Subject: Fan module for our new 1U switch

Hello,

Our new 1U data centre switch is cooled by a row of plug-in fan modules at its back. Please design the module. One technician must be able to swap it from the hot aisle within a minute, with the switch running. We need 100,000 a year and aim at EUR 15 each.

Air enters at the socket end and leaves into the hot aisle. Each module carries off 100 W, and the air may warm by 18 K at most. The switch resists with 140 Pa at 5.5 l/s. Air reaches the module at -10 to 50 °C. Supply is 12 V, 2 A at most, with speed control and speed signals. Mass: 150 g at most. Plastics: UL 94 V-0.

The bay is fixed: 40.8 mm square inside. Behind the panel's face:
- both side walls have a window at mid-height, 8 high, from 4.5 to 9.5 mm;
- the right wall, seen from the aisle, has another, 10 to 20 mm below the axis, from 2.3 to 7.3 mm;
- a 4 mm guide pin hangs 5 mm from the middle of the roof, at 85 mm;
- the card-edge socket takes a 1.6 mm board, 2 x 8 contacts at 1.27 mm. The board's middle lies 9.7 mm above the axis and its edge ends at 108.7 mm.

Nothing may stand more than 3.5 mm into the side walls' windows. In front of the panel you have 44 x 44 mm and 40 mm of length.

Once locked, the module must need a screwdriver to come out and must stand a 40 N pull. Unlocked, it should release with one hand, at 15 N a finger at most. No loose parts, and no way to plug it in upside down. For shielding, it must touch the bay's walls all round and leave no opening wider than 6 mm.

We mould, stamp, machine, weld and assemble, and buy castings, extrusions, electronics, motors, springs, printing and plating nearby.

Regards,
Switch hardware purchasing

---

**How much air, against what**

Carrying 100 W at a rise of 18 K takes 100 / (1.09 x 1005 x 18) = 5.1 l/s of air at 50 °C. I design for 5.5 l/s, where the switch takes 140 Pa. My own guards, duct and connector end take their share on top.

The bay leaves room for a standard 40 mm fan section. One fast 40 mm stage gives about 330 Pa shut off and 13.2 l/s free. On a straight line between them it has 190 Pa left at 5.5 l/s. The two guards cost about 40 Pa each and the ways in and out some 15 each, so about 80 Pa remain: too little. A second stage of 240 Pa and 9.4 l/s adds about 100 Pa at this flow. If it turned the same way, it would meet air that already swirls with it, and would need a row of vanes in front. So it turns the other way and uses that swirl.

I choose bought brushless motor sets: 12 W at 17,000 rpm for the inlet, 8 W at 13,000 rpm for the outlet. Together they draw 20 / 12 = 1.67 A.

**Two frames, back to back**

The fan is 56 mm long, split into an inlet frame of 29.5 and an outlet frame of 26.5. Each carries its motor on three webs at the joint. A single frame would save a joint, but the leads run in recesses between the two motor bases, which no mould could reach there. Split, each frame draws along its axis, with two side slides for the corners.

Die-cast aluminium would be stiffer. The frames hold about 19 cm³, so aluminium at 2.7 instead of 1.53 g/cm³ adds 22 g and takes the module from 137 to 159 g, over the limit. It also costs more. I use PBT-GF30 V0. The inlet motor excites its base at 17,000 / 60 = 283 Hz. With a floor of 2.6 mm I estimate the rocking frequency at 360 Hz, still to be tested, also hot: PBT softens, and the floor must grow if 283 Hz comes near.

The bore is drafted by 0.6 degrees, so the tip gap runs from about 0.4 to 0.6 mm. The impellers, also PBT-GF30, have five blades of 63 degrees and four of 52. Neither set overlaps along the axis (5 x 63 = 315 degrees), so a plain two-plate mould makes them. Five and four blades over three webs also means that no two blades of one impeller pass webs together. Each hub is bonded on its motor's cup and balanced there.

**Holding on to the bay**

The side windows call for catches that retract. A catch at 23.3 mm from the axis stands 2.9 mm into the window, and must move that far to clear the wall at 20.4. Separate steel levers with pins and springs would add six pieces. At EUR 15 I mould both levers in one piece with the duct, flange and pull loop.

Where to root them? Rooted at the fan's end, the catch would sit 16 mm from the root, and the grip, 39 mm out, would have to move 2.9 x 39 / 16 = 7 mm. The loop has no such room. Rooted at the front of the loop, the free end carries the catch and moves most. The lever thins to about 1.9 mm at a waist, beside its shallow grip pockets. It lands on its slot's floor after a swing of 5.6 degrees, with the catch about 0.3 mm inside the wall. I estimate a peak strain of 1%. PC-ABS V0 takes some 1.5% repeatedly. Glass-filled PBT is several times stiffer and would be stressed far more, so the handle isn't one piece with the outlet frame.

A pull on the catch acts 6.3 mm outside the lever's root and 33 mm behind it, so it needs a friction of 6.3 / 33 = 0.2 to stay put. I don't rest the 40 N on that. The lower window takes a 2 mm steel pawl on an M3 locking screw. The screw's nylon patch swings the pawl out by a quarter turn, then the thread clamps it. It has 0.2 mm of end play against 0.3 at the catches, so it takes the pull first. With 40 N at its tip, 6.5 mm from the screw, the section beside the hole sees 260 / 2.33 = 111 MPa, and DC01 yields at 140 or more. The pull alone loads the screw with 40 x 9.5 / 3 = 127 N, which its washer spreads over 20 mm² of plastic at 6 MPa. Its tightening, 0.22 N m without the patch's drag, clamps with some 370 N, or 18 MPa. A small spring keeps the pawl where it is left. The screw's tip is staked, so nothing comes loose.

**Closing the opening**

A guard of 0.6 mm stainless strip has 41 hexagons of 4.3 mm across flats, 4.8 across their rounded corners. Contact with the bay needs springs. Fingers cut from the guard's own strip would save a piece, but stiffness goes with thickness cubed: a 0.1 mm finger presses with about 2 N as a plain cantilever, a 0.6 mm one with 400. So the 16 fingers are a second stamping, of 0.1 mm strip. Their ridges stand 0.33 mm beyond the wall's line. Pressed in, their tips land on the duct, which raises the force to an estimated 4 N each.

A second copy of the guard covers the inlet, between fan and bracket. Without it, a pulled module would have to be held by its loop until the rotors stop, and a second hand behind it could meet blades coasting down from 17,000 rpm. The blades start 3.6 mm behind the guard's outer face. ISO 13857 asks for 5 mm behind a hole over 4 mm: this stays open until the holes shrink or the blades move back. Bars moulded into the bracket would save the piece, but they would trap the core that shapes the air's way. A notch in the guard's edge lets the leads past; the stamping must be deburred for their sake.

**The connector end**

A PC-ABS bracket behind the fan carries the board on a shelf and leaves the air's way open below it. A fork with a 4.6 mm slot straddles the guide pin. Upside down, a tab on the opposite side meets the pin 7 mm short of home. The header is rated at 1 A a pin, and the inlet motor alone draws that much. So two links join the motors' supplies and grounds, and two contacts each way share the current at 0.83 A. The other four carry PWM and tachometer signals. The eight leads run in a corner channel of the inlet frame.

**Putting it together**

Four M3 x 65 screws run from the bracket through both guards, both frames and the finger spring into brass inserts in the handle. Pegs on handle and bracket set them on the fan.

1. Bond and balance the impellers, then bond the motors in the frames and fit their circlips.
2. Fit pawl, spring, washer and locking screw to the handle. Stake the screw through the still empty corner column, then set the inserts.
3. Stack finger spring, guard, outlet fan, inlet fan, second guard and bracket, splicing the two links before the frames meet and laying the leads in the second guard's notch, and drive the long screws.
4. Sleeve the leads, plug them in, screw the board down, test and label.

**Check against the brief**

- Cooling: to be tested. The straight lines above leave some 180 Pa for the switch, but they flatter the fan; I estimate 130 Pa. That drives 5.5 x √(130 / 140) = 5.3 l/s through the switch, a rise of 17.2 K at 50 °C: short of my 5.5 l/s, and barely above the 5.1 needed. Shut-off pressure is my least certain figure, anywhere from 285 to 570 Pa; first samples must settle it, with both guards fitted. At the low end, stronger motors are needed.
- Current: met in running, 1.67 A rated of 2; the starting peak is to be tested, and capped by a soft start if higher. Speed control and signals: met, with a PWM and a tachometer lead for each motor. Mass: not surely met, 137 g of 150 with 53 g assumed for the motors; to be weighed.
- Room: met. In front of the panel 42.6 wide, 42 high and 32.5 long, of 44 x 44 x 40; 2.9 mm into the windows, 3.3 with the module pushed to one side, of 3.5.
- Socket: met in size and place; the 1.6 mm board's middle lies 9.7 mm above the axis and its edge ends at 108.7. The contacts aren't drawn yet. Pin and upside-down guard: met by the sizes above.
- 40 N pull, locked: not fully shown. The loop's nose sees 22 MPa even as a simply supported beam, of some 55 at yield, and the pawl 111 of 140 from the pull alone, but what the screw's clamping adds to the pawl's bending, and the plastic's creep under the washer, must be worked out.
- Screwdriver to release, no loose parts: met.
- Squeeze: to be tested; estimated at 5 to 10 N. The 0.3 mm of release margin holds for a centred module. The body has 0.4 mm of play a side, so release relies on the fingers to centre it. Pushed aside, a catch still hooks by 0.1 mm: the catches must be shortened by more than that, and a gauge bay must prove this.
- One-minute swap: to be tested, with the switch running.
- Openings: met, 4.8 mm in the guard and 2 mm between fingers. Contact all round: missed under a hard sideways push, since the body shifts 0.4 mm and the ridges stand out only 0.33. They must stand out more, then be tested.
- V-0: our own mouldings have such grades, to be confirmed for walls under 1 mm at the frames' mouths; also for the bought header, plug and sleeve, and for the labels. -10 to 50 °C: to be tested.
- EUR 15: not costed, nor are the tools for 100,000 a year planned; motor quotes must come first. The one-piece handle, moulded frames, two-plate impellers and bought motors serve it.

One more weak spot is unsolved. About 0.8 cm² stays open between fan and bay, and only the fingers cover it; samples must show the leak, and a seal must follow if it costs too much air.

design.py (build123d, millimetres) builds the pieces and their assembly, and ends with product, the parts list, where each made piece names the folder of its shop programs. Its other words: bodies: what moves as one, the first standing still; joins: how the copies of a body hold; joints: a tree, each at 0 in the pose drawn; holds_by: the pair that keeps a setting, or hand, or load; flexible: thin and springy; stops: copies that meet at the end of a range; springs: their two ends; cables: drawn only; order: each copy with the way it comes from, and how far; show: about six seconds of the product at work; stands: false if it is held, hung or bolted down; mounted: what a wall, door or bench holds; set: formed after fitting; part_of: the larger machine; in_place: wound, tied or threaded where it sits; limbs: a latch, tab or flap that bends as part of its piece; yearly: how many are made in a year; spec: the ratings, loads, sizes and flows of such a product; tools: tool points with their payload. Part 1 of 2:

FILE: design.py
"""Hot-swap counter-rotating fan module for a 1U switch. Air runs along -x, from the connector to the handle."""
from math import cos, radians, sin, tan

from build123d import *


DRAFT = 0.6  # degrees, on moulded walls
SLOPE = tan(radians(DRAFT))

# Fan frames, from the face where they meet
FAN, FAN_R, HOLES, SCREW_HOLE = 40, 3, 32, 3.4  # standard fan 40, holes 32 apart
OUTLET_LEN, INLET_LEN, MOUTH_FLANGE, JOINT_FLANGE = 26.5, 29.5, 4.6, 4
BARREL_R, BORE_R = 21, 18.7
BELL, BELL_R, BELL_SQUARE = 2, 20.3, 38.1  # flare in the corners of each mouth
BASE_RIM, BASE_RECESS, BOSS_D, BOSS_H = 1.6, 1.8, 12, 6  # motor base, with a floor of 2.6: the motor rocks on it at 360 Hz or more
WEBS, WEB_H, WEB_T = 3, 4.4, 1.4  # fixed vanes that carry the base
LEAD_ANGLE, LEAD_GROOVE, LEAD_WEB = 33, 2.2, 4.2  # the hollow web that carries the leads
LEAD_HOLE, LEAD_R = (2.2, 3), 8.2  # their way through the floor
LAND = HOLES / 2 - SCREW_HOLE / 2 - 2  # lead channel and bracket's opening leave a wall of 2 round the upper screws
CHANNEL_Y, CHANNEL_Z, CHANNEL_LIP = 16.5, (9.7, LAND), (0.9, 1.5)  # the leads' way along the far upper corner
CHANNEL_CHAMFER = (0.9, 1.4)  # follows the bore
COVERS, COVER_Z = [(8.5, 18.5), (22, 25.5)], 17.8  # roofs over that corner
LUG_T, LUG_Z, LUG_SLIT, LUG_PLAY, CORNER_STEP = 1.2, (9.4, 14), 0.9, 0.15, 2
LUGS = [(-1, 1), (-1, -1), (1, -1)]  # at three corners, so that the frames meet one way only
KEY_Z, KEY_LEN = (8, 13.5), 1.6  # tab on the inlet's mouth, through a notch of the guard into one of the bracket
PEGS, PEG_D, PEG_LEN, PEG_HOLE = [(-18, -12.6), (18, -12.6)], 1.4, 1.5, 1.55  # set handle and bracket on the fan, one way only

# Motors and impellers; the motors are a fan maker's sets for hubs of this size
VOLTS, INLET_WATTS, OUTLET_WATTS, INLET_RPM, OUTLET_RPM = 12, 12, 8, 17000, 13000
TUBE_D, DRIVER_D, DRIVER_T, STATOR_D, CUP_D, SHAFT_D, AIR_GAP = 8, 19, 0.8, 16, 20.6, 3, 0.4
TUBE_END, BOND, SKIRT = 0.2, 0.05, 7.5  # the bearing tube slides into the base and the hub over the cup; both are bonded with epoxy
CLIP_GROOVE, CLIP_SLOT, CLIP_T, CLIP_BACK, CLIP_LUG, CLIP_GAP = 7.6, 0.9, 0.8, 1.5, 3.2, 1.8  # circlip DIN 471 8 x 0.8 on the tube
HUB_D, HUB_START, HUB_SET_BACK, HUB_FACE, HUB_EDGE, HUB_DRAFT, NOSE_D = 23.2, 6.5, 1.2, 1.3, 1.5, 1, 8
SEAT_DRAFT, RIB_W, RIB_LEN, RIB_CRUSH = 0.8, 0.8, 2.8, 0.04  # crush ribs, one a blade, centre the hub on the cup, whose top sets it square
BALANCE_HOLES, BALANCE_D, BALANCE_R = 8, 1.8, 7.5
INLET_BLADES, OUTLET_BLADES, INLET_WRAP, OUTLET_WRAP, CAMBER = 5, 4, 63, 52, 0.3  # counts, and degrees that each blade spans
TIP_R, BLADE_ROOT_T, BLADE_TIP_T, BLADE_MARGIN = 18.4, 2.6, 1.6, 1.1
BLADE_FORM = [0.6, 0.9, 1, 1, 0.9, 0.75, 0.6]  # share of the thickness, from leading to trailing edge

# Guard and EMI spring
GUARD, GUARD_T, GUARD_R = 39.6, 0.6, 2.5
VENT, VENT_WEB, VENT_FIELD, VENT_SQUARE = 4.3, 0.8, 18.2, 16.8  # hexagons, and the reach of their middles
LEAD_NOTCH = [(FAN / 2, 9.5), (15.2, 9.5, 1), (15.2, 12.8, 1), (FAN / 2, 12.8)]  # lets the leads past the guard at the inlet; one stamping serves both ends
EMI_T, EMI_FLAT, EMI_BEND_R = 0.1, 19.4, 0.6
EMI_WINDOW = 37.4
FINGERS, FINGER_W, FINGER_PITCH, FINGER_R, FINGER_FOOT = 4, 8.2, 10.2, 2.5, 0.4
FINGER_RISE, FINGER_FALL = (81, 4), (18, 4.5)  # bend and straight length; the bay's wall presses each ridge in by 0.3, with 4 N

# Handle, from its rear face
DUCT, DUCT_R, DUCT_LEN, DUCT_IN = 39.5, 3, 21, 35.2
FLANGE_W, FLANGE_H, FLANGE_T, FLANGE_R, EDGE_R = 41.5, 42, 2.5, 1, 0.6
FRONT, NOSE, LOOP_WALL = -DUCT_LEN - FLANGE_T, -53.5, 3
COLUMN, COLUMN_R, COLUMN_HOLE = 12, 1.5, 3.6  # cored corner columns
INSERT_D, INSERT_LEN, LEAD_IN = 4, 5.7, 0.25  # each insert is set down to a shoulder
LOOP_OUT = [(FRONT + 0.5, 20.6), (-28.5, 14.9, 9), (NOSE, 14, 11)]  # seen from above
LOOP_IN = [(0, 19), (-22.5, 19), (-28, 11.8, 9), (NOSE + LOOP_WALL, 11, 8)]
LOOP_SIDE = [(FRONT + 0.5, 20.6), (-28.5, 9.2, 18), (NOSE - 1, 5)]  # seen from the side
REST_X, REST_SIZE, REST_DEEP = -37, (12.5, 6.6), 0.5  # oval thumb rest round each lever
NOTCHES, NOTCH_X, NOTCH_H, NOTCH_DEEP = 6, -36, 10.8, 1.2
GROOVES, GROOVE_W, GROOVE_DEEP, NOSE_GRID = [(-43, 5.4), (-33, 8)], 1, 0.6, (5, 3)  # grip inside the loop
RELIEF_Y, RELIEF_LEN, RELIEF_DEEP = (9.5, 13.5), 10.6, 1  # wedges under the upper and lower fingers

# Latch levers, rooted at the loop's front corners. Each tapers to a waist, so that it bends evenly
LEVER_W, SLOT_W, SLOT_END, ROOT_X, LEVER_END = 5.6, 7.4, -11, -49.8, -12
CATCH_X, CATCH_Y = -16.2, 23.3
CATCH_POCKET, STEP_POCKET, ROOT_POCKET = (-14.2, 20.3), (-22.4, 19.3), (-51.7, 10.5)
STOP_X, STOP_Y, ROOT_Y, ROOT_R = -30.5, 13.2, 14.5, 0.6  # the floor of each slot, on which the squeezed lever lands
LEVER_IN = [(ROOT_X + ROOT_R + 0.1, 9), (ROOT_X + ROOT_R + 0.1, STOP_Y), (ROOT_X, STOP_Y + 0.01, ROOT_R), (ROOT_X, ROOT_Y, ROOT_R),
            (STOP_X + 0.5, 14.7), (-27, 16.6), (LEVER_END, 17.3)]
LEVER_OUT = [(LEVER_END, 19.7), (-14.5, 22.1, 4), (CATCH_X, CATCH_Y), (CATCH_X, DUCT / 2),
             (-21, DUCT / 2), (-21.3, 20.3), (-22.8, 20.3), (-23.2, DUCT / 2),
             (-28.2, 18.9, 1), (-29.6, 21.6, 0.8), (-39.5, 16.3, 12), (-52.8, 17.2, 3), (-53, 6)]
POCKETS, POCKET_X, POCKET_PITCH, POCKET, POCKET_R, POCKET_FLOOR = 7, -38.8, 2.65, (1.6, 2.4), 0.4, (16.7, 16)
LEVER_SWING = 5.6

# The switch's bay is the maker's own, 40.8 square, and the flange meets its panel. Its side walls have a window for each catch and
# one for the pawl, whose front edges lie 4.5 and 2.3 behind the panel's face: the module keeps 0.2 of end play

# Bought screws with cross-recessed pan heads: ISO 7045 M3, and ISO 7049 ST2.9 for the board
THREAD, PITCH, SHANK_D = 3, 0.5, 2.65
HEAD_D, HEAD_H, HEAD_EDGE, CROSS_DEEP = 5.6, 2.4, 1.3, 1.5
CROSS_ARM = [(0.9, -0.35), (1.5, -0.35), (1.5, 0.35), (0.9, 0.35)]  # recess H1 with upright walls
SCREW_LEN, THREAD_LEN = 65, 9
BOARD_SCREW_D, BOARD_SCREW_LEN, BOARD_SCREW_PITCH, PILOT = 2.9, 6.5, 1.1, 2.3

# Lock in the near lower corner. The screw's nylon patch (80 N mm or more) carries the pawl from stop to stop; a spring of 5 N presses
# the pawl on the window's wall, whose friction (6 N mm, 350 times the moment of its weight) keeps it where it is left
PAWL_X, PAWL_T, PAWL_HEEL, PAWL_BACK, PAWL_REACH, PAWL_PLAY = -18.5, 2, 3, 3.5, 6.5, 0.15
WINDOW_LEN, WINDOW_Z, WINDOW_END = 3.6, -9.2, -11.5
BUTTRESS, BUTTRESS_END = 10.2, -13  # backs the window's floor against the driver's torque; it runs on to the front, so that the core draws
SPRING_D, SPRING_WIRE, SPRING_COILS, SPRING_FREE = 5.2, 0.5, 3, 7.5
SPRING_ROOM = 5.6  # the window is opened to the side over the spring's whole width
LOCK_SCREW_LEN, LOCK_TURNS, LOCK_SLACK = 8, 4, 0.25
HEAD_ROOM, LOCK_HOLE, WASHER_D, WASHER_T, STAKE_D, STAKE_H = 6.3, 3.2, 6, 0.5, 3.5, 0.8

# Rear bracket, from the fan's inlet face
BRACKET, BASE_T, OPENING_R, CHEEK_IN, CHEEK_TOP, CHEEK_FOOT = 39.4, 3, 19, 16.8, 13, -11
RAMP_LEN, RAMP_IN = 4, 3.3  # turns the leads inward
SHELF_X, SHELF_END, SHELF_Z, SHELF_T, RIM_X, RIM_T = 15, 25, 8.9, 1.9, 13.8, 4.5
CHEEK_EDGE = [(SHELF_X, SHELF_Z), (SHELF_X - 0.3, 10.5), (BASE_T, CHEEK_TOP)]  # rises in front of the board
RIM = [(RIM_X, BRACKET / 2), (22, 17.9, 3), (SHELF_END, 11.5, 3)]
SHELF_WINDOW = [(0, CHEEK_IN + 1), (16.5, CHEEK_IN + 1), (16.5, 11.2, 2.5), (22.8, 11, 0.5)]
FORK_Z, FORK_RIM, FORK_DEEP = 15, 1.8, 1
FORK = [(-3, 14), (8, 10.9, 6), (19, 10.9, 2.5), (19, 6, 2.5), (12.8, 2.3, 3), (4.7, 2.3, 2.1)]  # straddles the chassis's guide pin
SILL, TAB_T, TAB_END = 3.9, 2.4, 12.5  # the tab thickens toward the sill that carries it
TAB = [(1, 7), (BASE_T, 7), (BASE_T, 4.8, 1.5), (TAB_END, 4.6, 1.5)]

# Connector board, from its middle
BOARD_W, BOARD_LEN, BOARD_T, BOARD_HOLE, BOARD_HOLES = 38.6, 10, 1.6, 3.2, 29
TONGUE_W, TONGUE_LEN, CONTACT_PITCH, BEVEL, BEVEL_ANGLE = 10.8, 6, 1.27, 1.1, 20  # card edge, 2 x 8 fingers at 1.27
WAYS, PIN_PITCH, PIN_HOLE, PIN_X = 8, 1.25, 0.5, 0.5  # wire-to-board header, 1.25 pitch
HEADER, MOUTH_X, PLUG, PLUG_OUT, PLUG_GRIP = (5.5, 11.75, 3.5), -3.95, (3.2, 10.4, 2.4), 1.2, 0.08
LEAD_D = 0.8  # AWG 26, thin wall
SLEEVE_D, SLEEVE_BORE, SLEEVE = 3.4, 2.9, [(5.5, 14.3, 10.8), (9, 11.3, 10.3), (10.3, 6, 9.4)]  # round the leads, from the bracket's ramp toward the plug
LABEL, LABEL_R, LABEL_T, LABEL_MARGIN, LABEL_Z = (32.5, 6.5), 1, 0.1, 1, 3
RATING_LABEL, SERIAL_LABEL, CODE_LABEL = (24, 11.5), (14, 11.5), (27, 5.5)  # underneath

# Places in the module
AXIS = FLANGE_H / 2
HANDLE_X, JOINT_X, BRACKET_X = -GUARD_T - EMI_T, OUTLET_LEN, OUTLET_LEN + INLET_LEN
BOARD_X = SHELF_X + BOARD_LEN / 2
CORNERS = [(y * HOLES / 2, z * HOLES / 2) for y in (-1, 1) for z in (-1, 1)]
LOCK = CORNERS[0]
PINS = [(PIN_X, (k - (WAYS - 1) / 2) * PIN_PITCH) for k in range(WAYS)]

ON_FLOOR = (Align.CENTER, Align.CENTER, Align.MIN)
FROM_END = (Align.MIN, Align.CENTER, Align.CENTER)
CUT, KEEP = Mode.SUBTRACT, Mode.INTERSECT


def outline(corners, grow=0):
    """A face through corners (x, y), or (x, y, radius) where they are rounded."""
    points = [c[:2] for c in corners]
    anticlockwise = sum(a[0] * b[1] - a[1] * b[0] for a, b in zip(points, points[1:] + points[:1])) > 0
    with BuildSketch() as face:
        Polygon(*(points if anticlockwise else points[::-1]), align=None)
        for x, y, *radius in corners:
            if radius:
                fillet(face.vertices().sort_by_distance((x, y, 0))[0], radius[0])
        if grow:
            offset(amount=grow, kind=Kind.INTERSECTION)
    return face.sketch


def mirrored(half):
    return half + [(x, -y, *radius) for x, y, *radius in reversed(half)]


def turned(corner, degrees):
    x, y, *radius = corner
    c, s = cos(radians(degrees)), sin(radians(degrees))
    return (x * c - y * s, x * s + y * c, *radius)


def prism(face, plane=Plane.XY, reach=30):
    """The face, drawn out to both sides of the plane."""
    with BuildPart() as part:
        with BuildSketch(plane):
            add(face)
        extrude(amount=reach, both=True)
    return part.part


# ---- Fan frames

def flange(start, end):
    """A stretch of a frame along z, drafted toward both sides."""
    half = FAN / 2
    a, b = start - half * SLOPE, end + half * SLOPE
    return prism(outline([(-half, start), (0, a), (half, start), (half, end), (0, b), (-half, end)]), Plane.XZ)


def lead_angle(side):
    return 90 - side * (90 - LEAD_ANGLE)


def lead_way(side):
    """The joint face's side of the base: its recess, the hole in its floor and the hollow web's groove."""
    recess = HUB_D / 2 - BASE_RIM
    with BuildPart() as part:
        Cone(recess, recess - 0.1, BASE_RECESS, align=ON_FLOOR)
        with BuildSketch(), PolarLocations(LEAD_R, 1, lead_angle(side)):
            Rectangle(BARREL_R + 1 - LEAD_R, LEAD_GROOVE, align=FROM_END[:2])
        extrude(amount=LEAD_GROOVE)
        with BuildSketch(), PolarLocations(LEAD_R, 1, lead_angle(side)):
            RectangleRounded(*LEAD_HOLE, 0.5)
        extrude(amount=WEB_H)
    return part.part


def frame(length, side, covers=()):
    """A frame along z, from the joint face to its mouth. The leads leave toward side * x."""
    half, crown, rim = FAN / 2, FAN / 2 * (1 - SLOPE), HUB_D / 2
    with BuildPart() as part:
        Cylinder(BARREL_R, length, align=ON_FLOOR)
        add(flange(-1, JOINT_FLANGE))
        add(flange(length - MOUTH_FLANGE, length + 1))
        for start, end in covers:
            with BuildSketch(Plane.YZ), Locations((COVER_Z, start)):
                Rectangle(FAN_R, end - start, align=Align.MIN)
            extrude(amount=half, taper=DRAFT)
        with BuildSketch():  # top and bottom are crowned by the draft
            add(outline([(0, half), *mirrored([(-half, crown, FAN_R)]), (0, -half), *mirrored([(half, -crown, FAN_R)])]))
        extrude(amount=length, mode=KEEP)
        Cone(BORE_R, BORE_R + length * SLOPE, length, align=ON_FLOOR, mode=CUT)
        with BuildPart(Plane.XY.offset(length - BELL), mode=CUT):
            Cone(BORE_R, BELL_R, BELL, align=ON_FLOOR)
            Box(BELL_SQUARE, BELL_SQUARE, BELL, align=ON_FLOOR, mode=KEEP)
        with BuildSketch():
            for count, width in (WEBS, WEB_T), (1, LEAD_WEB):
                with PolarLocations((rim + BORE_R) / 2, count, lead_angle(side)):
                    Rectangle(BORE_R - rim + 1, width)
        extrude(amount=WEB_H, taper=DRAFT)
        with BuildSketch(Plane.XZ):  # motor base: rim, floor and boss
            seat, boss = TUBE_D / 2 + BOND / 2, BOSS_D / 2
            add(outline([(seat, 0), (rim, 0), (rim - 0.1, WEB_H), (boss + 0.1, WEB_H, 0.5), (boss, BOSS_H), (seat + 0.3, BOSS_H), (seat, BOSS_H - 0.5)]))
        revolve(axis=Axis.Z)
        add(lead_way(side), mode=CUT)
        with Locations(*CORNERS):
            Hole(SCREW_HOLE / 2)
        with Locations(*[(*peg, length) for peg in PEGS]):
            Hole(PEG_HOLE / 2, PEG_LEN + 0.5)
    return part.part


def lug_places(side, low, high):
    return [(side * x * (FAN - LUG_T) / 2, y * (low + high) / 2) for x, y in LUGS]


def make_inlet_frame():
    with BuildPart() as part:
        add(frame(INLET_LEN, 1, COVERS))
        low, high = LUG_Z
        with BuildSketch(), Locations(*lug_places(1, low, high)):  # lugs that set the two frames in line
            Rectangle(LUG_T, high - low)
        extrude(amount=-JOINT_FLANGE, taper=DRAFT)
        with Locations(*lug_places(1, low - LUG_SLIT, low)):
            Box(LUG_T, LUG_SLIT, JOINT_FLANGE + 1, align=ON_FLOOR, mode=CUT)
        low, high = KEY_Z
        with Locations((-FAN / 2, low, INLET_LEN)):
            Box(LUG_T, high - low, KEY_LEN, align=Align.MIN)
        low, high = CHANNEL_Z
        lip, mouth = FAN / 2 - CHANNEL_LIP[0], high - CHANNEL_LIP[1]
        with BuildSketch():  # lead channel, with a lip at each flange that keeps the leads in
            Polygon((CHANNEL_Y, low + CHANNEL_CHAMFER[1]), (CHANNEL_Y + CHANNEL_CHAMFER[0], low), (FAN / 2, low), (FAN / 2, mouth),
                    (lip, mouth), (lip, high), (CHANNEL_Y, high), align=None)
        extrude(amount=INLET_LEN, mode=CUT)
    return part.part


def make_outlet_frame():
    low, high = LUG_Z[0] - LUG_SLIT, LUG_Z[1] + LUG_PLAY
    with BuildPart() as part:
        add(frame(OUTLET_LEN, -1))
        with Locations(*lug_places(-1, low, high)):
            Box(LUG_T + 2 * LUG_PLAY, high - low, JOINT_FLANGE + 1, align=ON_FLOOR, mode=CUT)
        with BuildSketch(Plane.XY.offset(JOINT_FLANGE - CORNER_STEP)):  # stepped corner under the near lower lug
            with Locations((high, -high)):
                Rectangle(FAN / 2, FAN / 2, align=(Align.MIN, Align.MAX))
            Circle(BARREL_R, mode=CUT)
        extrude(amount=CORNER_STEP + 1, mode=CUT)
    return part.part


# ---- Impellers and motors. upstream is 1 where the air comes from +z, else -1.

def blade_line(length, wrap, upstream):
    """Angle and height along a blade's middle, from its leading edge."""
    low, high = HUB_START + BLADE_MARGIN, length - HUB_SET_BACK - HUB_EDGE - BLADE_MARGIN
    lead, trail = (high, low) if upstream > 0 else (low, high)
    steps = [k / (len(BLADE_FORM) - 1) for k in range(len(BLADE_FORM))]
    return [(-s * wrap, lead + (trail - lead) * s * (1 - CAMBER + CAMBER * s)) for s in steps]


def under_blades(length, blades, wrap, upstream):
    """The ring of air below the blades' middles."""
    line, inner, outer = blade_line(length, wrap, upstream), CUP_D / 2 - 1.5, TIP_R + 8
    with BuildPart() as part:
        for run in line, [line[-1], (-360 / blades, line[0][1])]:
            with BuildPart(mode=Mode.PRIVATE) as sector:
                for angle, z in run:
                    with BuildSketch(Plane.XZ.rotated((0, 0, angle))):
                        Polygon((inner, -10), (outer, -10), (outer, z), (inner, z), align=None)
                loft()
            with PolarLocations(0, blades):
                add(sector.part)
    return part.part


def impeller(length, blades, wrap, upstream):
    hub, seat, top = HUB_D / 2, CUP_D / 2 + BOND, length - HUB_SET_BACK
    lean, ceiling = (top - HUB_START) * tan(radians(HUB_DRAFT)), top - HUB_FACE
    with BuildPart() as blade:
        for (angle, z), form in zip(blade_line(length, wrap, upstream), BLADE_FORM):
            with BuildSketch(Plane.XZ.rotated((0, 0, angle))):
                root, tip, a, b = hub - 0.7, TIP_R + 0.3, form * BLADE_ROOT_T / 2, form * BLADE_TIP_T / 2
                Polygon((root, z - a), (tip, z - b), (tip, z + b), (root, z + a), align=None)
        loft()
        Cylinder(TIP_R, length, align=ON_FLOOR, mode=KEEP)
    with BuildPart() as part:
        with Locations((0, 0, HUB_START)):  # below the blades the hub is drafted the other way
            Cone(hub + 0.02, hub + 0.02 + lean, top - HUB_START, align=ON_FLOOR)
        add(under_blades(length, blades, wrap, upstream), mode=KEEP)
        with BuildSketch(Plane.XZ):
            add(outline([(NOSE_D / 2, HUB_START), (hub, HUB_START), (hub - lean, top, HUB_EDGE), (NOSE_D / 2, top)]))
        revolve(axis=Axis.Z)
        with BuildSketch(Plane.XZ):  # seat of the motor's cup
            back = seat + (ceiling - HUB_START) * tan(radians(SEAT_DRAFT))
            add(outline([(0, HUB_START), (back, HUB_START), (seat, ceiling, 0.5), (0, ceiling)]))
        revolve(axis=Axis.Z, mode=CUT)
        crest, foot = CUP_D / 2 - RIB_CRUSH, ceiling - RIB_LEN
        rib = prism(outline([(back, foot - 1), (back, ceiling), (crest, ceiling), (crest, foot)]), Plane.XZ, RIB_W / 2)
        with PolarLocations(0, blades):
            add(blade.part)
            add(rib)
        with Locations((0, 0, top)), PolarLocations(BALANCE_R, BALANCE_HOLES):
            Hole(BALANCE_D / 2, HUB_FACE)
    return part.part


def make_inlet_impeller():
    return impeller(INLET_LEN, INLET_BLADES, INLET_WRAP, 1)


def make_outlet_impeller():
    return impeller(OUTLET_LEN, OUTLET_BLADES, OUTLET_WRAP, -1)

def make_stator(length):
    """The fixed part of a bought fan motor: bearing tube, driver board and wound core."""
    top = length - HUB_SET_BACK - HUB_FACE - 2
    with BuildPart() as part:
        with Locations((0, 0, TUBE_END)):
            Cylinder(TUBE_D / 2, top - TUBE_END, align=ON_FLOOR)
        with Locations((0, 0, BASE_RECESS - CLIP_SLOT)):
            Cylinder(TUBE_D, CLIP_SLOT, align=ON_FLOOR, mode=CUT)
            Cylinder(CLIP_GROOVE / 2, CLIP_SLOT, align=ON_FLOOR)
        with Locations((0, 0, BOSS_H)):
            Cylinder(DRIVER_D / 2, DRIVER_T, align=ON_FLOOR)
            Cylinder(STATOR_D / 2, top - BOSS_H - 2, align=ON_FLOOR)
        Hole(SHAFT_D / 2 + 0.02)
    return part.part

def make_rotor(length):
    """The turning part of a bought fan motor: shaft, cup with its magnet, and nose."""
    top = length - HUB_SET_BACK - HUB_FACE
    shaft, tube, magnet, cup, nose = SHAFT_D / 2, TUBE_D / 2, STATOR_D / 2 + AIR_GAP, CUP_D / 2, NOSE_D / 2 - 0.2
    with BuildPart() as part:
        with BuildSketch(Plane.XZ):
            add(outline([(0, 0.5), (shaft, 0.5), (shaft, top - 1.9), (tube, top - 1.9), (tube, top - 0.8), (magnet, top - 0.8), (magnet, SKIRT),
                         (cup, SKIRT), (cup, top, 0.8),
                         (nose, top), (nose, top + 1), (shaft, top + 1), (shaft, top + HUB_FACE), (0, top + HUB_FACE)]))
        revolve(axis=Axis.Z)
    return part.part


def make_circlip():
    inner = CLIP_GROOVE / 2
    with BuildPart() as part:
        with BuildSketch():
            with Locations((0, 0.2 * CLIP_BACK)):  # it thins toward its lugs
                Circle(inner + 0.8 * CLIP_BACK)
            Rectangle(CLIP_GAP + 1.5 * CLIP_LUG, TUBE_D, align=(Align.CENTER, Align.MAX))
            Circle(inner + CLIP_LUG, mode=KEEP)
            Circle(inner, mode=CUT)
            Rectangle(CLIP_GAP, TUBE_D, align=(Align.CENTER, Align.MAX), mode=CUT)
            with PolarLocations(inner + 2, 2, 249, 42, endpoint=True):
                Circle(0.6, mode=CUT)
        extrude(amount=CLIP_T)
    return part.part


# ---- Guard and EMI spring

def fixing_holes():
    """Diameter and place of each hole in guard and EMI spring."""
    return [(SCREW_HOLE, corner) for corner in CORNERS] + [(PEG_HOLE + 0.05, peg) for peg in PEGS]


HEXAGON = [turned((VENT / 2, VENT / 2 * tan(radians(30)), VENT_WEB / 2), angle) for angle in range(30, 360, 60)]


def vents():
    """Row, column and middle of each of the guard's hexagons."""
    pitch = VENT + VENT_WEB
    grid = [(i, j, pitch * j * sin(radians(60)), pitch * (i + j / 2)) for i in range(-5, 6) for j in range(-4, 5)]
    return [v for v in grid if Vector(v[2:]).length < VENT_FIELD and max(map(abs, v[2:])) < VENT_SQUARE]


def make_guard():
    with BuildPart() as part:
        with BuildSketch():
            RectangleRounded(GUARD, GUARD, GUARD_R)
            with Locations(*[v[2:] for v in vents()]):
                add(outline(HEXAGON), mode=CUT)
            add(outline(LEAD_NOTCH), mode=CUT)
            with Locations((-FAN / 2, KEY_Z[0] - 2 * LUG_PLAY)):  # notch for the inlet's key
                Rectangle(LUG_T + 2 * LUG_PLAY, KEY_Z[1] - KEY_Z[0] + 4 * LUG_PLAY, align=Align.MIN, mode=CUT)
            for d, place in fixing_holes():
                with Locations(place):
                    Circle(d / 2, mode=CUT)
        extrude(amount=GUARD_T)
    return part.part


def make_emi_spring():
    (rise, root), (fall, blade) = FINGER_RISE, FINGER_FALL
    radius, side = EMI_BEND_R + EMI_T / 2, FINGER_W / 2
    with BuildPart() as comb:
        with BuildLine(Plane.XZ) as path:
            heel = JernArc((EMI_FLAT, EMI_T / 2), (1, 0), radius, rise)
            ramp = PolarLine(heel @ 1, root, rise)
            ridge = JernArc(ramp @ 1, ramp % 1, radius, fall)
            tip = PolarLine(ridge @ 1, blade, rise + fall)
        with BuildSketch(Plane.YZ.offset(EMI_FLAT)):
            Rectangle(2 * EMI_FLAT, EMI_T, align=ON_FLOOR[1:])
        sweep(path=path.line)
        with BuildSketch(Plane.YZ.offset(EMI_FLAT)):
            end = (tip @ 1).Z
            with GridLocations(FINGER_PITCH, 0, FINGERS, 1):
                add(outline([(-side, 0), (side, 0), (side, end, FINGER_R), (-side, end, FINGER_R)]))
            Rectangle(2 * EMI_FLAT, (heel @ 1).Z + FINGER_FOOT, align=ON_FLOOR[1:])
        extrude(amount=3, both=True, mode=KEEP)
    with BuildPart() as part:
        with BuildSketch():
            Rectangle(2 * EMI_FLAT, 2 * EMI_FLAT)
            Circle(EMI_WINDOW / 2, mode=CUT)
            for d, place in fixing_holes():
                with Locations(place):
                    Circle(d / 2, mode=CUT)
        extrude(amount=EMI_T)
        with PolarLocations(0, 4):
            add(comb.part)
    return part.part


# ---- Handle and lock

def loop_body():
    with BuildPart() as part:
        add(prism(outline(mirrored(LOOP_OUT))))
        add(prism(outline(mirrored(LOOP_SIDE)), Plane.XZ), mode=KEEP)
        fillet(part.edges().filter_by(Axis.Y).group_by(Axis.X)[0], EDGE_R)  # runs from the nose along both legs
    return part.part


def air_way(grow=0):
    """The inside of duct and loop; it widens toward the fan."""
    corner = [(DUCT_IN / 2, COLUMN, EDGE_R), (COLUMN, COLUMN, COLUMN_R), (COLUMN, DUCT_IN / 2, EDGE_R)]
    with BuildPart() as part:
        with BuildSketch(Plane.YZ):
            add(outline([turned(point, angle) for angle in range(0, 360, 90) for point in corner]))
        extrude(amount=NOSE, taper=DRAFT)
        add(prism(outline(mirrored(LOOP_IN), grow)), mode=KEEP)
        with BuildSketch(Plane.YZ.offset(BUTTRESS_END)), Locations((-BUTTRESS, -BUTTRESS)):
            RectangleRounded(AXIS, AXIS, EDGE_R, align=Align.MAX)
        extrude(amount=NOSE - BUTTRESS_END, taper=-DRAFT, mode=CUT)
    return part.part


def lever():
    with BuildPart() as part:
        add(prism(outline(LEVER_IN + LEVER_OUT)))
        with BuildSketch(Plane.XZ):
            Rectangle(-2 * NOSE, LEVER_W + 2 * ROOT_Y * SLOPE)
        extrude(amount=-CATCH_Y - 1, taper=DRAFT, mode=KEEP)
        with BuildPart(mode=CUT):  # grip pockets, shallow where the lever bends
            with BuildSketch(Plane.XZ.offset(-ROOT_Y)), Locations((POCKET_X, 0)), GridLocations(POCKET_PITCH, 0, POCKETS, 1):
                RectangleRounded(*POCKET, POCKET_R)
            extrude(amount=-10, taper=-DRAFT)
            add(prism(outline(mirrored(list(zip((ROOT_X, POCKET_X, 0), (*POCKET_FLOOR, POCKET_FLOOR[1])))))), mode=CUT)
        with Locations(CATCH_POCKET, STEP_POCKET):
            Box(POCKET[0], 4, POCKET[1], align=(Align.CENTER, Align.MIN, Align.CENTER), mode=CUT)
    return part.part


def root_pockets():
    """They core out the levers' roots from the front."""
    x, y = ROOT_POCKET
    with BuildPart() as part:
        with BuildSketch(Plane.YZ.offset(x)), GridLocations(2 * y, 0, 2, 1):
            RectangleRounded(POCKET[1], POCKET[1], POCKET_R)
        extrude(amount=NOSE - x, taper=-DRAFT)
    return part.part


def lever_slots():
    with BuildPart() as part:
        with BuildSketch(Plane.XZ):
            add(outline(mirrored([(ROOT_X, SLOT_W / 2 - 0.3), (SLOT_END, SLOT_W / 2 + 0.1, 2)])))
        extrude(amount=CATCH_Y, taper=-DRAFT)
        mirror(about=Plane.XZ)
    return part.part


def lever_stops():
    return lever_slots() & prism(outline(mirrored([(ROOT_X - 1, STOP_Y), (STOP_X, STOP_Y - (STOP_X - ROOT_X) * SLOPE)])))


def pawl_window():
    """Its floor stops the pawl both ways; spring and screw's tip lie in the open corner behind it."""
    back, roof = PAWL_X + WINDOW_LEN, LOCK[1] + SPRING_ROOM / 2
    with BuildPart() as part:
        with BuildSketch(Plane.XZ.offset(HOLES / 2 - PAWL_HEEL - PAWL_PLAY)):
            Polygon((PAWL_X, -AXIS), (WINDOW_END, -AXIS), (WINDOW_END, roof), (back, roof), (back, WINDOW_Z), (PAWL_X, WINDOW_Z), align=None)
        extrude(amount=8)
    return part.part


def column_core(length):
    seat, hole = INSERT_D / 2 + 0.01, COLUMN_HOLE / 2
    with BuildPart() as part:
        with BuildSketch():
            add(outline([(0, 0), (0, seat + LEAD_IN), (-2 * LEAD_IN, seat), (-INSERT_LEN, seat - INSERT_LEN * SLOPE), (-INSERT_LEN, hole),
                         (-length, hole - (length - INSERT_LEN) * SLOPE), (-length, 0)]))
        revolve(axis=Axis.X)
    return part.part


def pegs(length):
    """They point along +x from x = 0."""
    with BuildPart() as part:
        with Locations(Plane.YZ), Locations(*PEGS):
            Cylinder(PEG_D / 2, length, align=ON_FLOOR)
        chamfer(part.edges().group_by(Axis.X)[-1], LEAD_IN)
    return part.part


def make_handle():
    with BuildSketch() as rest, Locations((REST_X, 0)):
        Ellipse(*REST_SIZE)
    with BuildSketch() as notches, Locations((NOTCH_X, 0)), GridLocations(POCKET_PITCH, 0, NOTCHES, 1):
        Rectangle(POCKET[0], NOTCH_H)
    with BuildSketch() as grooves:
        for x, z in GROOVES:
            with Locations((0, z), (0, -z)):
                add(outline(mirrored([(x, GROOVE_W / 2), (0, GROOVE_W / 2 - x * SLOPE)])))
    with BuildPart() as part:
        with BuildSketch(Plane.YZ.offset(FRONT)):
            RectangleRounded(FLANGE_W, FLANGE_H, FLANGE_R)
        extrude(amount=FLANGE_T)
        fillet(part.edges().group_by(Axis.X)[0], EDGE_R / 2)
        add(loop_body())
        for shape, deep in (rest, REST_DEEP), (notches, NOTCH_DEEP):
            add(prism(shape.sketch, Plane.XZ) - prism(outline(mirrored(LOOP_OUT), -deep)), mode=CUT)
        with BuildSketch(Plane.YZ.offset(-DUCT_LEN)):
            RectangleRounded(DUCT, DUCT, DUCT_R)
        extrude(amount=DUCT_LEN, taper=DRAFT)
        add(air_way(), mode=CUT)
        add(air_way(GROOVE_DEEP) & prism(grooves.sketch, Plane.XZ), mode=CUT)
        with BuildSketch(Plane.YZ.offset(NOSE + LOOP_WALL)), GridLocations(POCKET_PITCH, POCKET_PITCH, *NOSE_GRID):
            Rectangle(POCKET[0], POCKET[0])
        extrude(amount=GROOVE_DEEP, both=True, mode=CUT)
        with BuildSketch(Plane.YZ.offset(-RELIEF_LEN)):
            Polygon((RELIEF_Y[0], DUCT / 2), (RELIEF_Y[1], DUCT / 2 - RELIEF_DEEP), (RELIEF_Y[1], DUCT / 2), align=None)
            mirror(about=Plane.YZ)
            mirror(about=Plane.XZ)
        extrude(amount=RELIEF_LEN, taper=-DRAFT, mode=CUT)
        add(lever_slots(), mode=CUT)
        add(lever_stops() - air_way())
        add(far := lever())
        mirror(far, about=Plane.XZ)
        add(root_pockets(), mode=CUT)
        for corner in CORNERS:  # seats of the inserts; the staking punch reaches the locking screw through its column
            add(column_core(-WINDOW_END if corner == LOCK else -FRONT - 0.3).moved(Location((0, *corner))), mode=CUT)
        add(pegs(PEG_LEN - HANDLE_X))
        for x, d, deep in (PAWL_X, LOCK_HOLE, DUCT_LEN + PAWL_X), (-DUCT_LEN, HEAD_ROOM, 10):  # the locking screw's hole and seat
            with BuildSketch(Plane.YZ.offset(x)), Locations(LOCK):
                Circle(d / 2)
            extrude(amount=-deep, taper=-1, mode=CUT)
        add(pawl_window(), mode=CUT)
    return part.part


PAWL = [(-PAWL_BACK, -PAWL_HEEL, 1), (PAWL_HEEL, -PAWL_HEEL, 2.9), (PAWL_HEEL, PAWL_REACH, 2), (-PAWL_BACK, PAWL_REACH, 1)]


def make_pawl():
    """Its round corner lets it swing a quarter turn; its square heel ends the swing."""
    with BuildPart() as part:
        with BuildSketch():
            add(outline(PAWL))
            Circle(THREAD / 2, mode=CUT)
        extrude(amount=PAWL_T)
    return part.part


SPRING_LEN = WINDOW_END - PAWL_X - PAWL_T


def ring(outside, bore, length):
    with BuildPart() as part:
        with BuildSketch():
            Circle(outside / 2)
            Circle(bore / 2, mode=CUT)
        extrude(amount=length)
    return part.part


def make_pawl_spring():
    return ring(SPRING_D, SPRING_D - 2 * SPRING_WIRE, SPRING_LEN)


def make_washer():
    return ring(WASHER_D, LOCK_HOLE, WASHER_T)


# ---- Rear bracket and connector

def screw_lands(length):
    """The corners round the upper screws, on which their heads bear."""
    with BuildPart() as part:
        with BuildSketch(Plane.YZ):
            add(outline([(LAND, LAND, FAN_R), (FAN / 2, LAND), (FAN / 2, FAN / 2), (LAND, FAN / 2)]))
            mirror(about=Plane.YZ)
        extrude(amount=length)
    return part.part


def bracket_opening():
    """The air's way through the bracket; it narrows toward the shelf."""
    with BuildPart() as part:
        with BuildSketch(Plane.YZ):
            Circle(OPENING_R)
            with Locations((0, CHEEK_FOOT)):
                Rectangle(2 * CHEEK_IN, BRACKET, align=ON_FLOOR[1:])
            with Locations((0, SILL - BRACKET / 2)):
                Rectangle(2 * CHEEK_IN, FORK_Z + BRACKET / 2 - SILL, align=ON_FLOOR[1:], mode=KEEP)
        extrude(amount=SHELF_END, taper=DRAFT)
        add(prism(outline(mirrored(SHELF_WINDOW))), mode=KEEP)
        add(screw_lands(BASE_T), mode=CUT)
    return part.part


def lead_ramp():
    """Brings the leads in from the fan's channel."""
    lip = FAN / 2 - CHANNEL_LIP[0]
    with BuildPart() as part:
        with BuildSketch(Plane.XY.offset(CHANNEL_Z[0])):
            Polygon((0, lip - RAMP_IN), (RAMP_LEN, lip - RAMP_IN), (0, lip), align=None)
        extrude(amount=CHANNEL_Z[1] - CHANNEL_Z[0])
    return part.part


def key_notch():
    low, high = KEY_Z
    with BuildPart() as part:
        with Locations((0, -FAN / 2, low - 2 * LUG_PLAY)):
            Box(KEY_LEN + LUG_PLAY, LUG_T + 2 * LUG_PLAY, high - low + 4 * LUG_PLAY, align=Align.MIN)
    return part.part


def make_bracket():
    half, rim, shelf, lift = BRACKET / 2, SHELF_Z - RIM_T, SHELF_Z - SHELF_T, SHELF_END * SLOPE / 2
    with BuildPart() as part:
        add(prism(outline(mirrored(RIM))))  # rim under the shelf
        add(prism(outline([(RIM_X, rim), (SHELF_END, rim + lift), (SHELF_END, SHELF_Z), (RIM_X, SHELF_Z)]), Plane.XZ), mode=KEEP)
        add(prism(outline([(0, CHEEK_FOOT), (BASE_T, CHEEK_FOOT), (RIM_X, rim), (RIM_X, shelf), (SHELF_END, shelf + lift), (SHELF_END, SHELF_Z),
                           *CHEEK_EDGE, (0, CHEEK_TOP)]), Plane.XZ))  # cheeks and shelf
        with BuildSketch(Plane.YZ):
            Rectangle(BRACKET, BRACKET)
            with Locations(*CORNERS):
                Circle(SCREW_HOLE / 2, mode=CUT)
        extrude(amount=BASE_T)
        add(prism(outline(mirrored(TAB))) & prism(outline([(0, -half), (TAB_END, -half), (TAB_END, TAB_T - half), (0, SILL - half)]), Plane.XZ))
        with BuildSketch(Plane.XY.offset(FORK_Z - 0.5)):
            add(outline(mirrored(FORK)))
        extrude(amount=half - FORK_Z + 0.5, taper=DRAFT)
        with BuildSketch(Plane.XY.offset(half)):
            add(outline(mirrored(FORK), -FORK_RIM))
        extrude(amount=-FORK_DEEP, mode=CUT)
        with BuildSketch(Plane.YZ):
            RectangleRounded(BRACKET, BRACKET, FAN_R)
        extrude(amount=SHELF_END, taper=DRAFT, mode=KEEP)
        add(bracket_opening(), mode=CUT)
        add(lead_ramp(), mode=CUT)
        add(key_notch(), mode=CUT)
        Box(GUARD_T, FAN, FAN, align=FROM_END, mode=CUT)  # room for the inlet's guard, which the pegs pass through
        add(mirror(pegs(PEG_LEN + GUARD_T).moved(Location((-GUARD_T, 0, 0))), about=Plane.YZ, mode=Mode.PRIVATE))
        with Locations((BOARD_X, 0, SHELF_Z)), GridLocations(0, BOARD_HOLES, 1, 2):
            Hole(PILOT / 2, RIM_T)
    return part.part


BOARD = mirrored([(-BOARD_LEN / 2, BOARD_W / 2), (BOARD_LEN / 2, BOARD_W / 2), (BOARD_LEN / 2, TONGUE_W / 2, 0.6), (BOARD_LEN / 2 + TONGUE_LEN, TONGUE_W / 2, 0.6)])


def make_board():
    """Its parts stand on +z, which hangs down in the module."""
    end, drop = BOARD_LEN / 2 + TONGUE_LEN, BEVEL * tan(radians(BEVEL_ANGLE))
    with BuildPart() as part:
        with BuildSketch():
            add(outline(BOARD))
            with GridLocations(0, BOARD_HOLES, 1, 2):
                Circle(BOARD_HOLE / 2, mode=CUT)
            with Locations(*PINS):
                Circle(PIN_HOLE / 2, mode=CUT)
        extrude(amount=BOARD_T)
        for z, inward in (0, drop), (BOARD_T, -drop):
            add(prism(outline([(end - BEVEL, z), (end, z), (end, z + inward)]), Plane.XZ), mode=CUT)
    return part.part


def make_header():
    with BuildPart() as part:
        with Locations((MOUTH_X, 0, HEADER[2] / 2)):
            Box(*HEADER, align=FROM_END)
            Box(*PLUG, align=FROM_END, mode=CUT)
        with BuildSketch(), Locations(*PINS):
            Circle(PIN_HOLE / 2 - 0.05)
        extrude(amount=-BOARD_T - 0.7)
    return part.part


def make_plug():
    with BuildPart() as part:
        Box(PLUG[0], PLUG[1] + PLUG_GRIP, PLUG[2] + PLUG_GRIP, align=FROM_END)
        with Locations((-PLUG_OUT, 0)):
            Box(PLUG_OUT, HEADER[1], HEADER[2] - 0.3, align=FROM_END)
    return part.part


SLEEVE_PATH = Edge.make_three_point_arc(*SLEEVE)


def make_sleeve():
    with BuildPart() as part:
        with BuildSketch(Plane(SLEEVE_PATH @ 0, z_dir=SLEEVE_PATH % 0)):
            Circle(SLEEVE_D / 2)
            Circle(SLEEVE_BORE / 2, mode=CUT)
        sweep(path=SLEEVE_PATH)
    return part.part


# ---- Screws, inserts and labels

CROSS = [turned(point, angle) for angle in range(0, 360, 90) for point in CROSS_ARM]


def pan_screw(shank):
    """A cross-recessed pan head on a shank, whose outline is given from the middle of the tip."""
    with BuildPart() as part:
        with BuildSketch(Plane.XZ):
            add(outline([*shank, (shank[-1][0], 0), (HEAD_D / 2, 0), (HEAD_D / 2, HEAD_H, HEAD_EDGE), (0, HEAD_H)]))
        revolve(axis=Axis.Z)
        with BuildSketch(Plane.XY.offset(HEAD_H)):
            add(outline(CROSS))
        extrude(amount=-CROSS_DEEP, mode=CUT)
    return part.part

def make_long_screw():
    r, tip = THREAD / 2, -SCREW_LEN
    return pan_screw([(0, tip), (r - 0.4, tip), (r, tip + 0.4), (r, tip + THREAD_LEN), (SHANK_D / 2, tip + THREAD_LEN)])


LOCK_LEN = WASHER_T + DUCT_LEN + PAWL_X + PAWL_T + LOCK_TURNS * PITCH


def make_locking_screw():
    """A pointed punch spreads its tip behind the pawl, so that it is captive."""
    tip = -LOCK_LEN - STAKE_H
    return pan_screw([(0, -LOCK_LEN), (STAKE_H, tip), (STAKE_D / 2, tip), (STAKE_D / 2, -LOCK_LEN), (THREAD / 2, -LOCK_LEN)])


def make_board_screw():
    tip = -BOARD_SCREW_LEN
    return pan_screw([(0, tip), (PILOT / 2 - 0.1, tip), (BOARD_SCREW_D / 2, tip + 0.5)])


def make_insert():
    return ring(INSERT_D, THREAD, -INSERT_LEN)


def make_label(size=LABEL):
    with BuildPart() as part:
        with BuildSketch():
            RectangleRounded(*size, LABEL_R)
        extrude(amount=LABEL_T)
    return part.part


def make_rating_label():
    return make_label(RATING_LABEL)


def make_serial_label():
    return make_label(SERIAL_LABEL)


def make_code_label():
    return make_label(CODE_LABEL)

# ---- Assembly

def at(x, y=0, z=0):
    """A point, measured from the air's axis."""
    return [x, y, AXIS + z]


def rearward(x, y=0, z=0):
    return Plane(tuple(at(x, y, z)), x_dir=(0, 1, 0), z_dir=(1, 0, 0)).location


def forward(x, y=0, z=0):
    return Plane(tuple(at(x, y, z)), x_dir=(0, -1, 0), z_dir=(-1, 0, 0)).location


if __name__ == "__main__":
    on_shelf = Location(at(BRACKET_X + BOARD_X, 0, SHELF_Z), (180, 0, 0))
    on_duct = Location(at(HANDLE_X - DUCT_LEN, 0, DUCT / 2), (0, DRAFT, 0))
    under_duct = Location(at(HANDLE_X - DUCT_LEN, 0, -DUCT / 2), (180, DRAFT, 0))
    long_screw, board_screw, insert, circlip, label = make_long_screw(), make_board_screw(), make_insert(), make_circlip(), make_label()
    guard = make_guard()
    assembly = Compound(children=[
        Location(at(HANDLE_X)) * make_handle(),  # Handle-1
        *[rearward(HANDLE_X, y, z) * insert for y, z in CORNERS],  # Insert
        rearward(HANDLE_X + PAWL_X, *LOCK) * make_pawl(),  # Locking pawl-1
        rearward(HANDLE_X + PAWL_X + PAWL_T, *LOCK) * make_pawl_spring(),  # Pawl spring-1
        forward(HANDLE_X - DUCT_LEN, *LOCK) * make_washer(),  # Washer-1
        forward(HANDLE_X - DUCT_LEN - WASHER_T - LOCK_SLACK, *LOCK) * make_locking_screw(),  # Locking screw-1
        forward(-GUARD_T) * make_emi_spring(),  # EMI spring-1
        forward(0) * guard,  # Guard-1
        rearward(BRACKET_X) * guard,  # Guard-2
        forward(JOINT_X) * make_outlet_frame(),  # Outlet frame-1
        forward(JOINT_X) * make_stator(OUTLET_LEN),  # Outlet stator-1
        forward(JOINT_X) * make_rotor(OUTLET_LEN),  # Outlet rotor-1
        forward(JOINT_X) * make_outlet_impeller(),  # Outlet impeller-1
        rearward(JOINT_X) * make_inlet_frame(),  # Inlet frame-1
        rearward(JOINT_X) * make_stator(INLET_LEN),  # Inlet stator-1
        rearward(JOINT_X) * make_rotor(INLET_LEN),  # Inlet rotor-1
        rearward(JOINT_X) * make_inlet_impeller(),  # Inlet impeller-1
        *[side(JOINT_X) * Location((0, 0, BASE_RECESS - CLIP_SLOT)) * circlip for side in (forward, rearward)],  # Circlip
        Location(at(BRACKET_X)) * make_bracket(),  # Bracket-1
        Location(at(BRACKET_X)) * make_sleeve(),  # Sleeve-1
        *[rearward(BRACKET_X + BASE_T, y, z) * long_screw for y, z in CORNERS],  # Long screw
        on_shelf * Location((0, 0, -BOARD_T)) * make_board(),  # Board-1
        on_shelf * make_header(),  # Header-1
        on_shelf * Location((MOUTH_X, 0, HEADER[2] / 2)) * make_plug(),  # Plug-1
        *[Location(at(BRACKET_X + BOARD_X, y * BOARD_HOLES / 2, SHELF_Z + BOARD_T)) * board_screw for y in (-1, 1)],  # Board screw
        Location(at(BRACKET_X - LABEL_MARGIN - LABEL[0] / 2, -FAN / 2, LABEL_Z), (90, 0, 0)) * label,  # Label-1
        on_duct * Location((LABEL_MARGIN + LABEL[1] / 2, 0, 0), (0, 0, 90)) * label,  # Label-2
        Location(at(JOINT_X + INLET_LEN / 2, 0, -FAN / 2), (180, 0, 0)) * make_rating_label(),  # Rating label-1
        Location(at(JOINT_X - OUTLET_LEN / 2, 0, -FAN / 2), (180, 0, 0)) * make_serial_label(),  # Serial label-1
        under_duct * Location((LABEL_MARGIN + CODE_LABEL[1] / 2, -2 * LABEL_MARGIN, 0), (0, 0, 90)) * make_code_label(),  # Code label-1
    ])


def copies(name, count):
    return [f"{name}-{k + 1}" for k in range(count)]


def fan_steps(stage, way, circlip):
    """The impeller is bonded on the free motor, which is then run and balanced to G6.3, with putty in the hub's holes and inside its skirt.
    It goes into the frame without force, so that nothing loads its bearings, and is centred in the bore while the epoxy sets."""
    return [{"group": f"{stage} motor", "steps": [
                {"put": [f"{stage} stator-1", f"{stage} rotor-1"]},
                {"put": [f"{stage} impeller-1"], "from": [way, 0, 0], "travel": 26}]},
            {"group": f"{stage} fan", "steps": [
                {"put": [f"{stage} frame-1"]},
                {"put": [f"@{stage} motor"], "from": [way, 0, 0], "travel": 32},
                {"put": [circlip], "from": [-way, 0, 0], "travel": 8}]}]


def latch(name, side):
    y0, y1 = sorted((side * (STOP_Y + ROOT_R), side * (CATCH_Y + 0.5)))
    return {"name": name, "of": "Handle-1", "box": [[ROOT_X + 1, y0, -LEVER_W / 2 - 0.2], [LEVER_END + 0.3, y1, LEVER_W / 2 + 0.2]],
            "at": [ROOT_X + 1, side * (ROOT_Y + 1), 0], "axis": [0, 0, -side], "range": [0, LEVER_SWING]}


STEP = LEAD_D + 0.1
BUNDLE = [(1, 2), (0, 2), (0, 1), (0, 0), (1, 0), (2, 0), (2, 1), (1, 1)]  # column and row of each lead in the channel


def in_base(way, deep, r, across):
    """A point along the leads' web, deep inside the joint face. way: 1 inlet, -1 outlet."""
    return at(JOINT_X + way * deep, *turned((r, across * STEP), LEAD_ANGLE))


def cable(colour, through):
    return {"d": LEAD_D, "finish": f"{colour} plastic", "through": [["frame", point, heading] for point, heading in through]}


def lead(pin, way, slot, colour):
    """From a motor's driver through the floor, the hollow web, the corner channel and the sleeve to the plug."""
    layer, across, outward = slot // 2, slot % 2 - 1, [0, *turned((1, 0), LEAD_ANGLE)]
    r, deep = LEAD_R + STEP * (layer - 0.5), STEP * (layer + 0.6)
    column, row = BUNDLE[pin]
    y, z = FAN / 2 - CHANNEL_LIP[0] - LEAD_D * (column + 0.55), LAND - LEAD_D * (row + 0.55)
    in_sleeve = [Plane(SLEEVE_PATH @ t, SLEEVE_PATH.normal(), SLEEVE_PATH % t) for t in (0, 0.5, 1)]
    place = turned((SLEEVE_BORE / 2 - LEAD_D / 2, 0), pin * 360 / WAYS)
    return cable(colour, [
        (in_base(way, BOSS_H, r, across), [-way, 0, 0]), (in_base(way, LEAD_GROOVE + 0.3, r, across), [-way, 0, 0]),
        (in_base(way, deep, HUB_D / 2, across + 0.5), outward), (in_base(way, deep, BORE_R, across + 0.5), outward),
        (at(JOINT_X + JOINT_FLANGE, y, z), [1, 0, 0]), (at(BRACKET_X - 1, y, z), [1, 0, 0]),
        (at(BRACKET_X + RAMP_LEN / 2, y - RAMP_IN / 2 - 0.2, z), [RAMP_LEN, -RAMP_IN, 0]),
        *[(at(*(cut.from_local_coords(place) + (BRACKET_X, 0, 0))), list(cut.z_dir)) for cut in in_sleeve],
        (at(BRACKET_X + BOARD_X + MOUTH_X - PLUG_OUT, PINS[pin][1], SHELF_Z - HEADER[2] / 2), [1, 0, 0])])


def link(layer, colour):
    """Joins the two drivers' 12 V, or their grounds; it is spliced and sleeved between the bases before the frames meet."""
    return cable(colour, [(in_base(way, BOSS_H, LEAD_R + STEP * (layer - 0.5), 1), [1, 0, 0]) for way in (-1, 1)])


def motor(watts, rpm, cfm, pascals):
    return f"fan motor {VOLTS} V {watts} W {rpm} rpm, brushless outer rotor with driver, PWM and tachometer; its 40 mm stage alone {cfm} CFM {pascals} Pa"


def thread(male, start, end, d=THREAD, pitch=PITCH):
    return [{"male": male, "d": d, "pitch": pitch, "from": [0, 0, start], "to": [0, 0, end]}]


# Plug, ways 1 to 8: both motors' 12 V, the inlet's tachometer and PWM, the outlet's PWM and tachometer, both grounds
LEADS = [(1, 0, "red"), (-1, 0, "orange"), (1, 1, "yellow"), (1, 2, "blue"), (-1, 1, "white"), (-1, 2, "#e0408a"), (-1, 3, "grey"), (1, 3, "black")]
LINKS = ["red", "black"]  # two contacts each way share the 1.67 A, and the four between them carry only signals
INLET_MOTOR, OUTLET_MOTOR = motor(INLET_WATTS, INLET_RPM, 28, 330), motor(OUTLET_WATTS, OUTLET_RPM, 20, 240)
SLACK_ANGLE = 360 * LOCK_SLACK / PITCH
UNDONE = SLACK_ANGLE - 360 * LOCK_TURNS
LOCK_AT = at(HANDLE_X + PAWL_X, *LOCK)

product = {
    "name": "Hot-swap counter-rotating fan module",
    "yearly": 100000,
    "part_of": "1U network switch",
    "stands": False,
    "mounted": ["Handle-1"],  # by flange, catches and pawl; the bay's walls also bear the fingers and the socket the board
    "pieces": {
        "Handle": {"folder": "handle", "material": "PC-ABS V0", "finish": "#f4571f plastic"},
        "Bracket": {"folder": "bracket", "material": "PC-ABS V0", "finish": "#3a434d plastic"},
        "Inlet frame": {"folder": "inlet_frame", "material": "PBT-GF30 V0", "finish": "black plastic"},
        "Outlet frame": {"folder": "outlet_frame", "material": "PBT-GF30 V0", "finish": "black plastic"},
        "Inlet impeller": {"folder": "inlet_impeller", "material": "PBT-GF30 V0", "finish": "black plastic"},
        "Outlet impeller": {"folder": "outlet_impeller", "material": "PBT-GF30 V0", "finish": "black plastic"},
        "EMI spring": {"folder": "emi_spring", "material": "stainless spring steel 301", "finish": "stainless steel", "flexible": True},
        "Guard": {"folder": "guard", "material": "stainless spring steel 301", "finish": "stainless steel"},
        "Locking pawl": {"folder": "pawl", "material": "steel DC01", "finish": "zinc steel", "threads": thread(False, 0, PAWL_T)},
        "Pawl spring": {"folder": "pawl_spring", "material": "spring steel", "finish": "blackened steel"},
        "Locking screw": {"bought": f"pan head screw M{THREAD} x {LOCK_SCREW_LEN}, cross recess, with nylon patch DIN 267-28",  # 0.3 N m
                          "material": "steel", "finish": "blackened steel", "set": True, "threads": thread(True, 0, -LOCK_LEN)},
        "Washer": {"bought": f"washer ISO 7092 M{THREAD}, {LOCK_HOLE} x {WASHER_D} x {WASHER_T}", "material": "steel", "finish": "blackened steel"},
        "Long screw": {"bought": f"pan head screw M{THREAD} x {SCREW_LEN}, cross recess, part threaded, with nylon patch DIN 267-28",  # 0.15 N m over the patch's drag
                       "material": "steel", "finish": "zinc steel", "threads": thread(True, -SCREW_LEN, THREAD_LEN - SCREW_LEN)},
        "Board": {"folder": "board", "material": "FR4", "finish": "green"},
        "Label": {"folder": "label", "material": "PET", "finish": "white plastic"},
        "Rating label": {"folder": "rating_label", "material": "PET", "finish": "white plastic"},
        "Serial label": {"folder": "serial_label", "material": "PET", "finish": "white plastic"},
        "Code label": {"folder": "code_label", "material": "PET", "finish": "white plastic"},
        "Inlet stator": {"bought": INLET_MOTOR, "material": "steel", "finish": "brass", "grams": 17},
        "Inlet rotor": {"bought": INLET_MOTOR, "material": "steel", "finish": "zinc steel", "grams": 12},
        "Outlet stator": {"bought": OUTLET_MOTOR, "material": "steel", "finish": "brass", "grams": 14},
        "Outlet rotor": {"bought": OUTLET_MOTOR, "material": "steel", "finish": "zinc steel", "grams": 10},
        "Circlip": {"bought": f"shaft circlip DIN 471 {TUBE_D} x {CLIP_T}, groove {CLIP_GROOVE} x {CLIP_SLOT}", "material": "spring steel",
                    "finish": "blackened spring steel", "flexible": True},
        "Sleeve": {"bought": "heat-shrink sleeve 4.8, flame retardant, shrunk on the leads", "material": "rubber", "finish": "black rubber"},
        "Header": {"bought": "wire-to-board header 1.25 pitch, 8 ways, right angle, 1 A a pin", "material": "PA6", "finish": "white plastic", "grams": 0.3},
        "Plug": {"bought": "crimp plug 1.25 pitch, 8 ways, friction lock", "material": "PA6", "finish": "white plastic", "grams": 0.2},
        "Board screw": {"bought": f"tapping screw ISO 7049 ST{BOARD_SCREW_D} x {BOARD_SCREW_LEN} F, pan head, blunt", "material": "steel", "finish": "zinc steel",
                        "threads": thread(True, 0, -BOARD_SCREW_LEN, BOARD_SCREW_D, -BOARD_SCREW_PITCH)},
        "Insert": {"bought": f"INSERT M{THREAD}x{INSERT_LEN}"},
    },
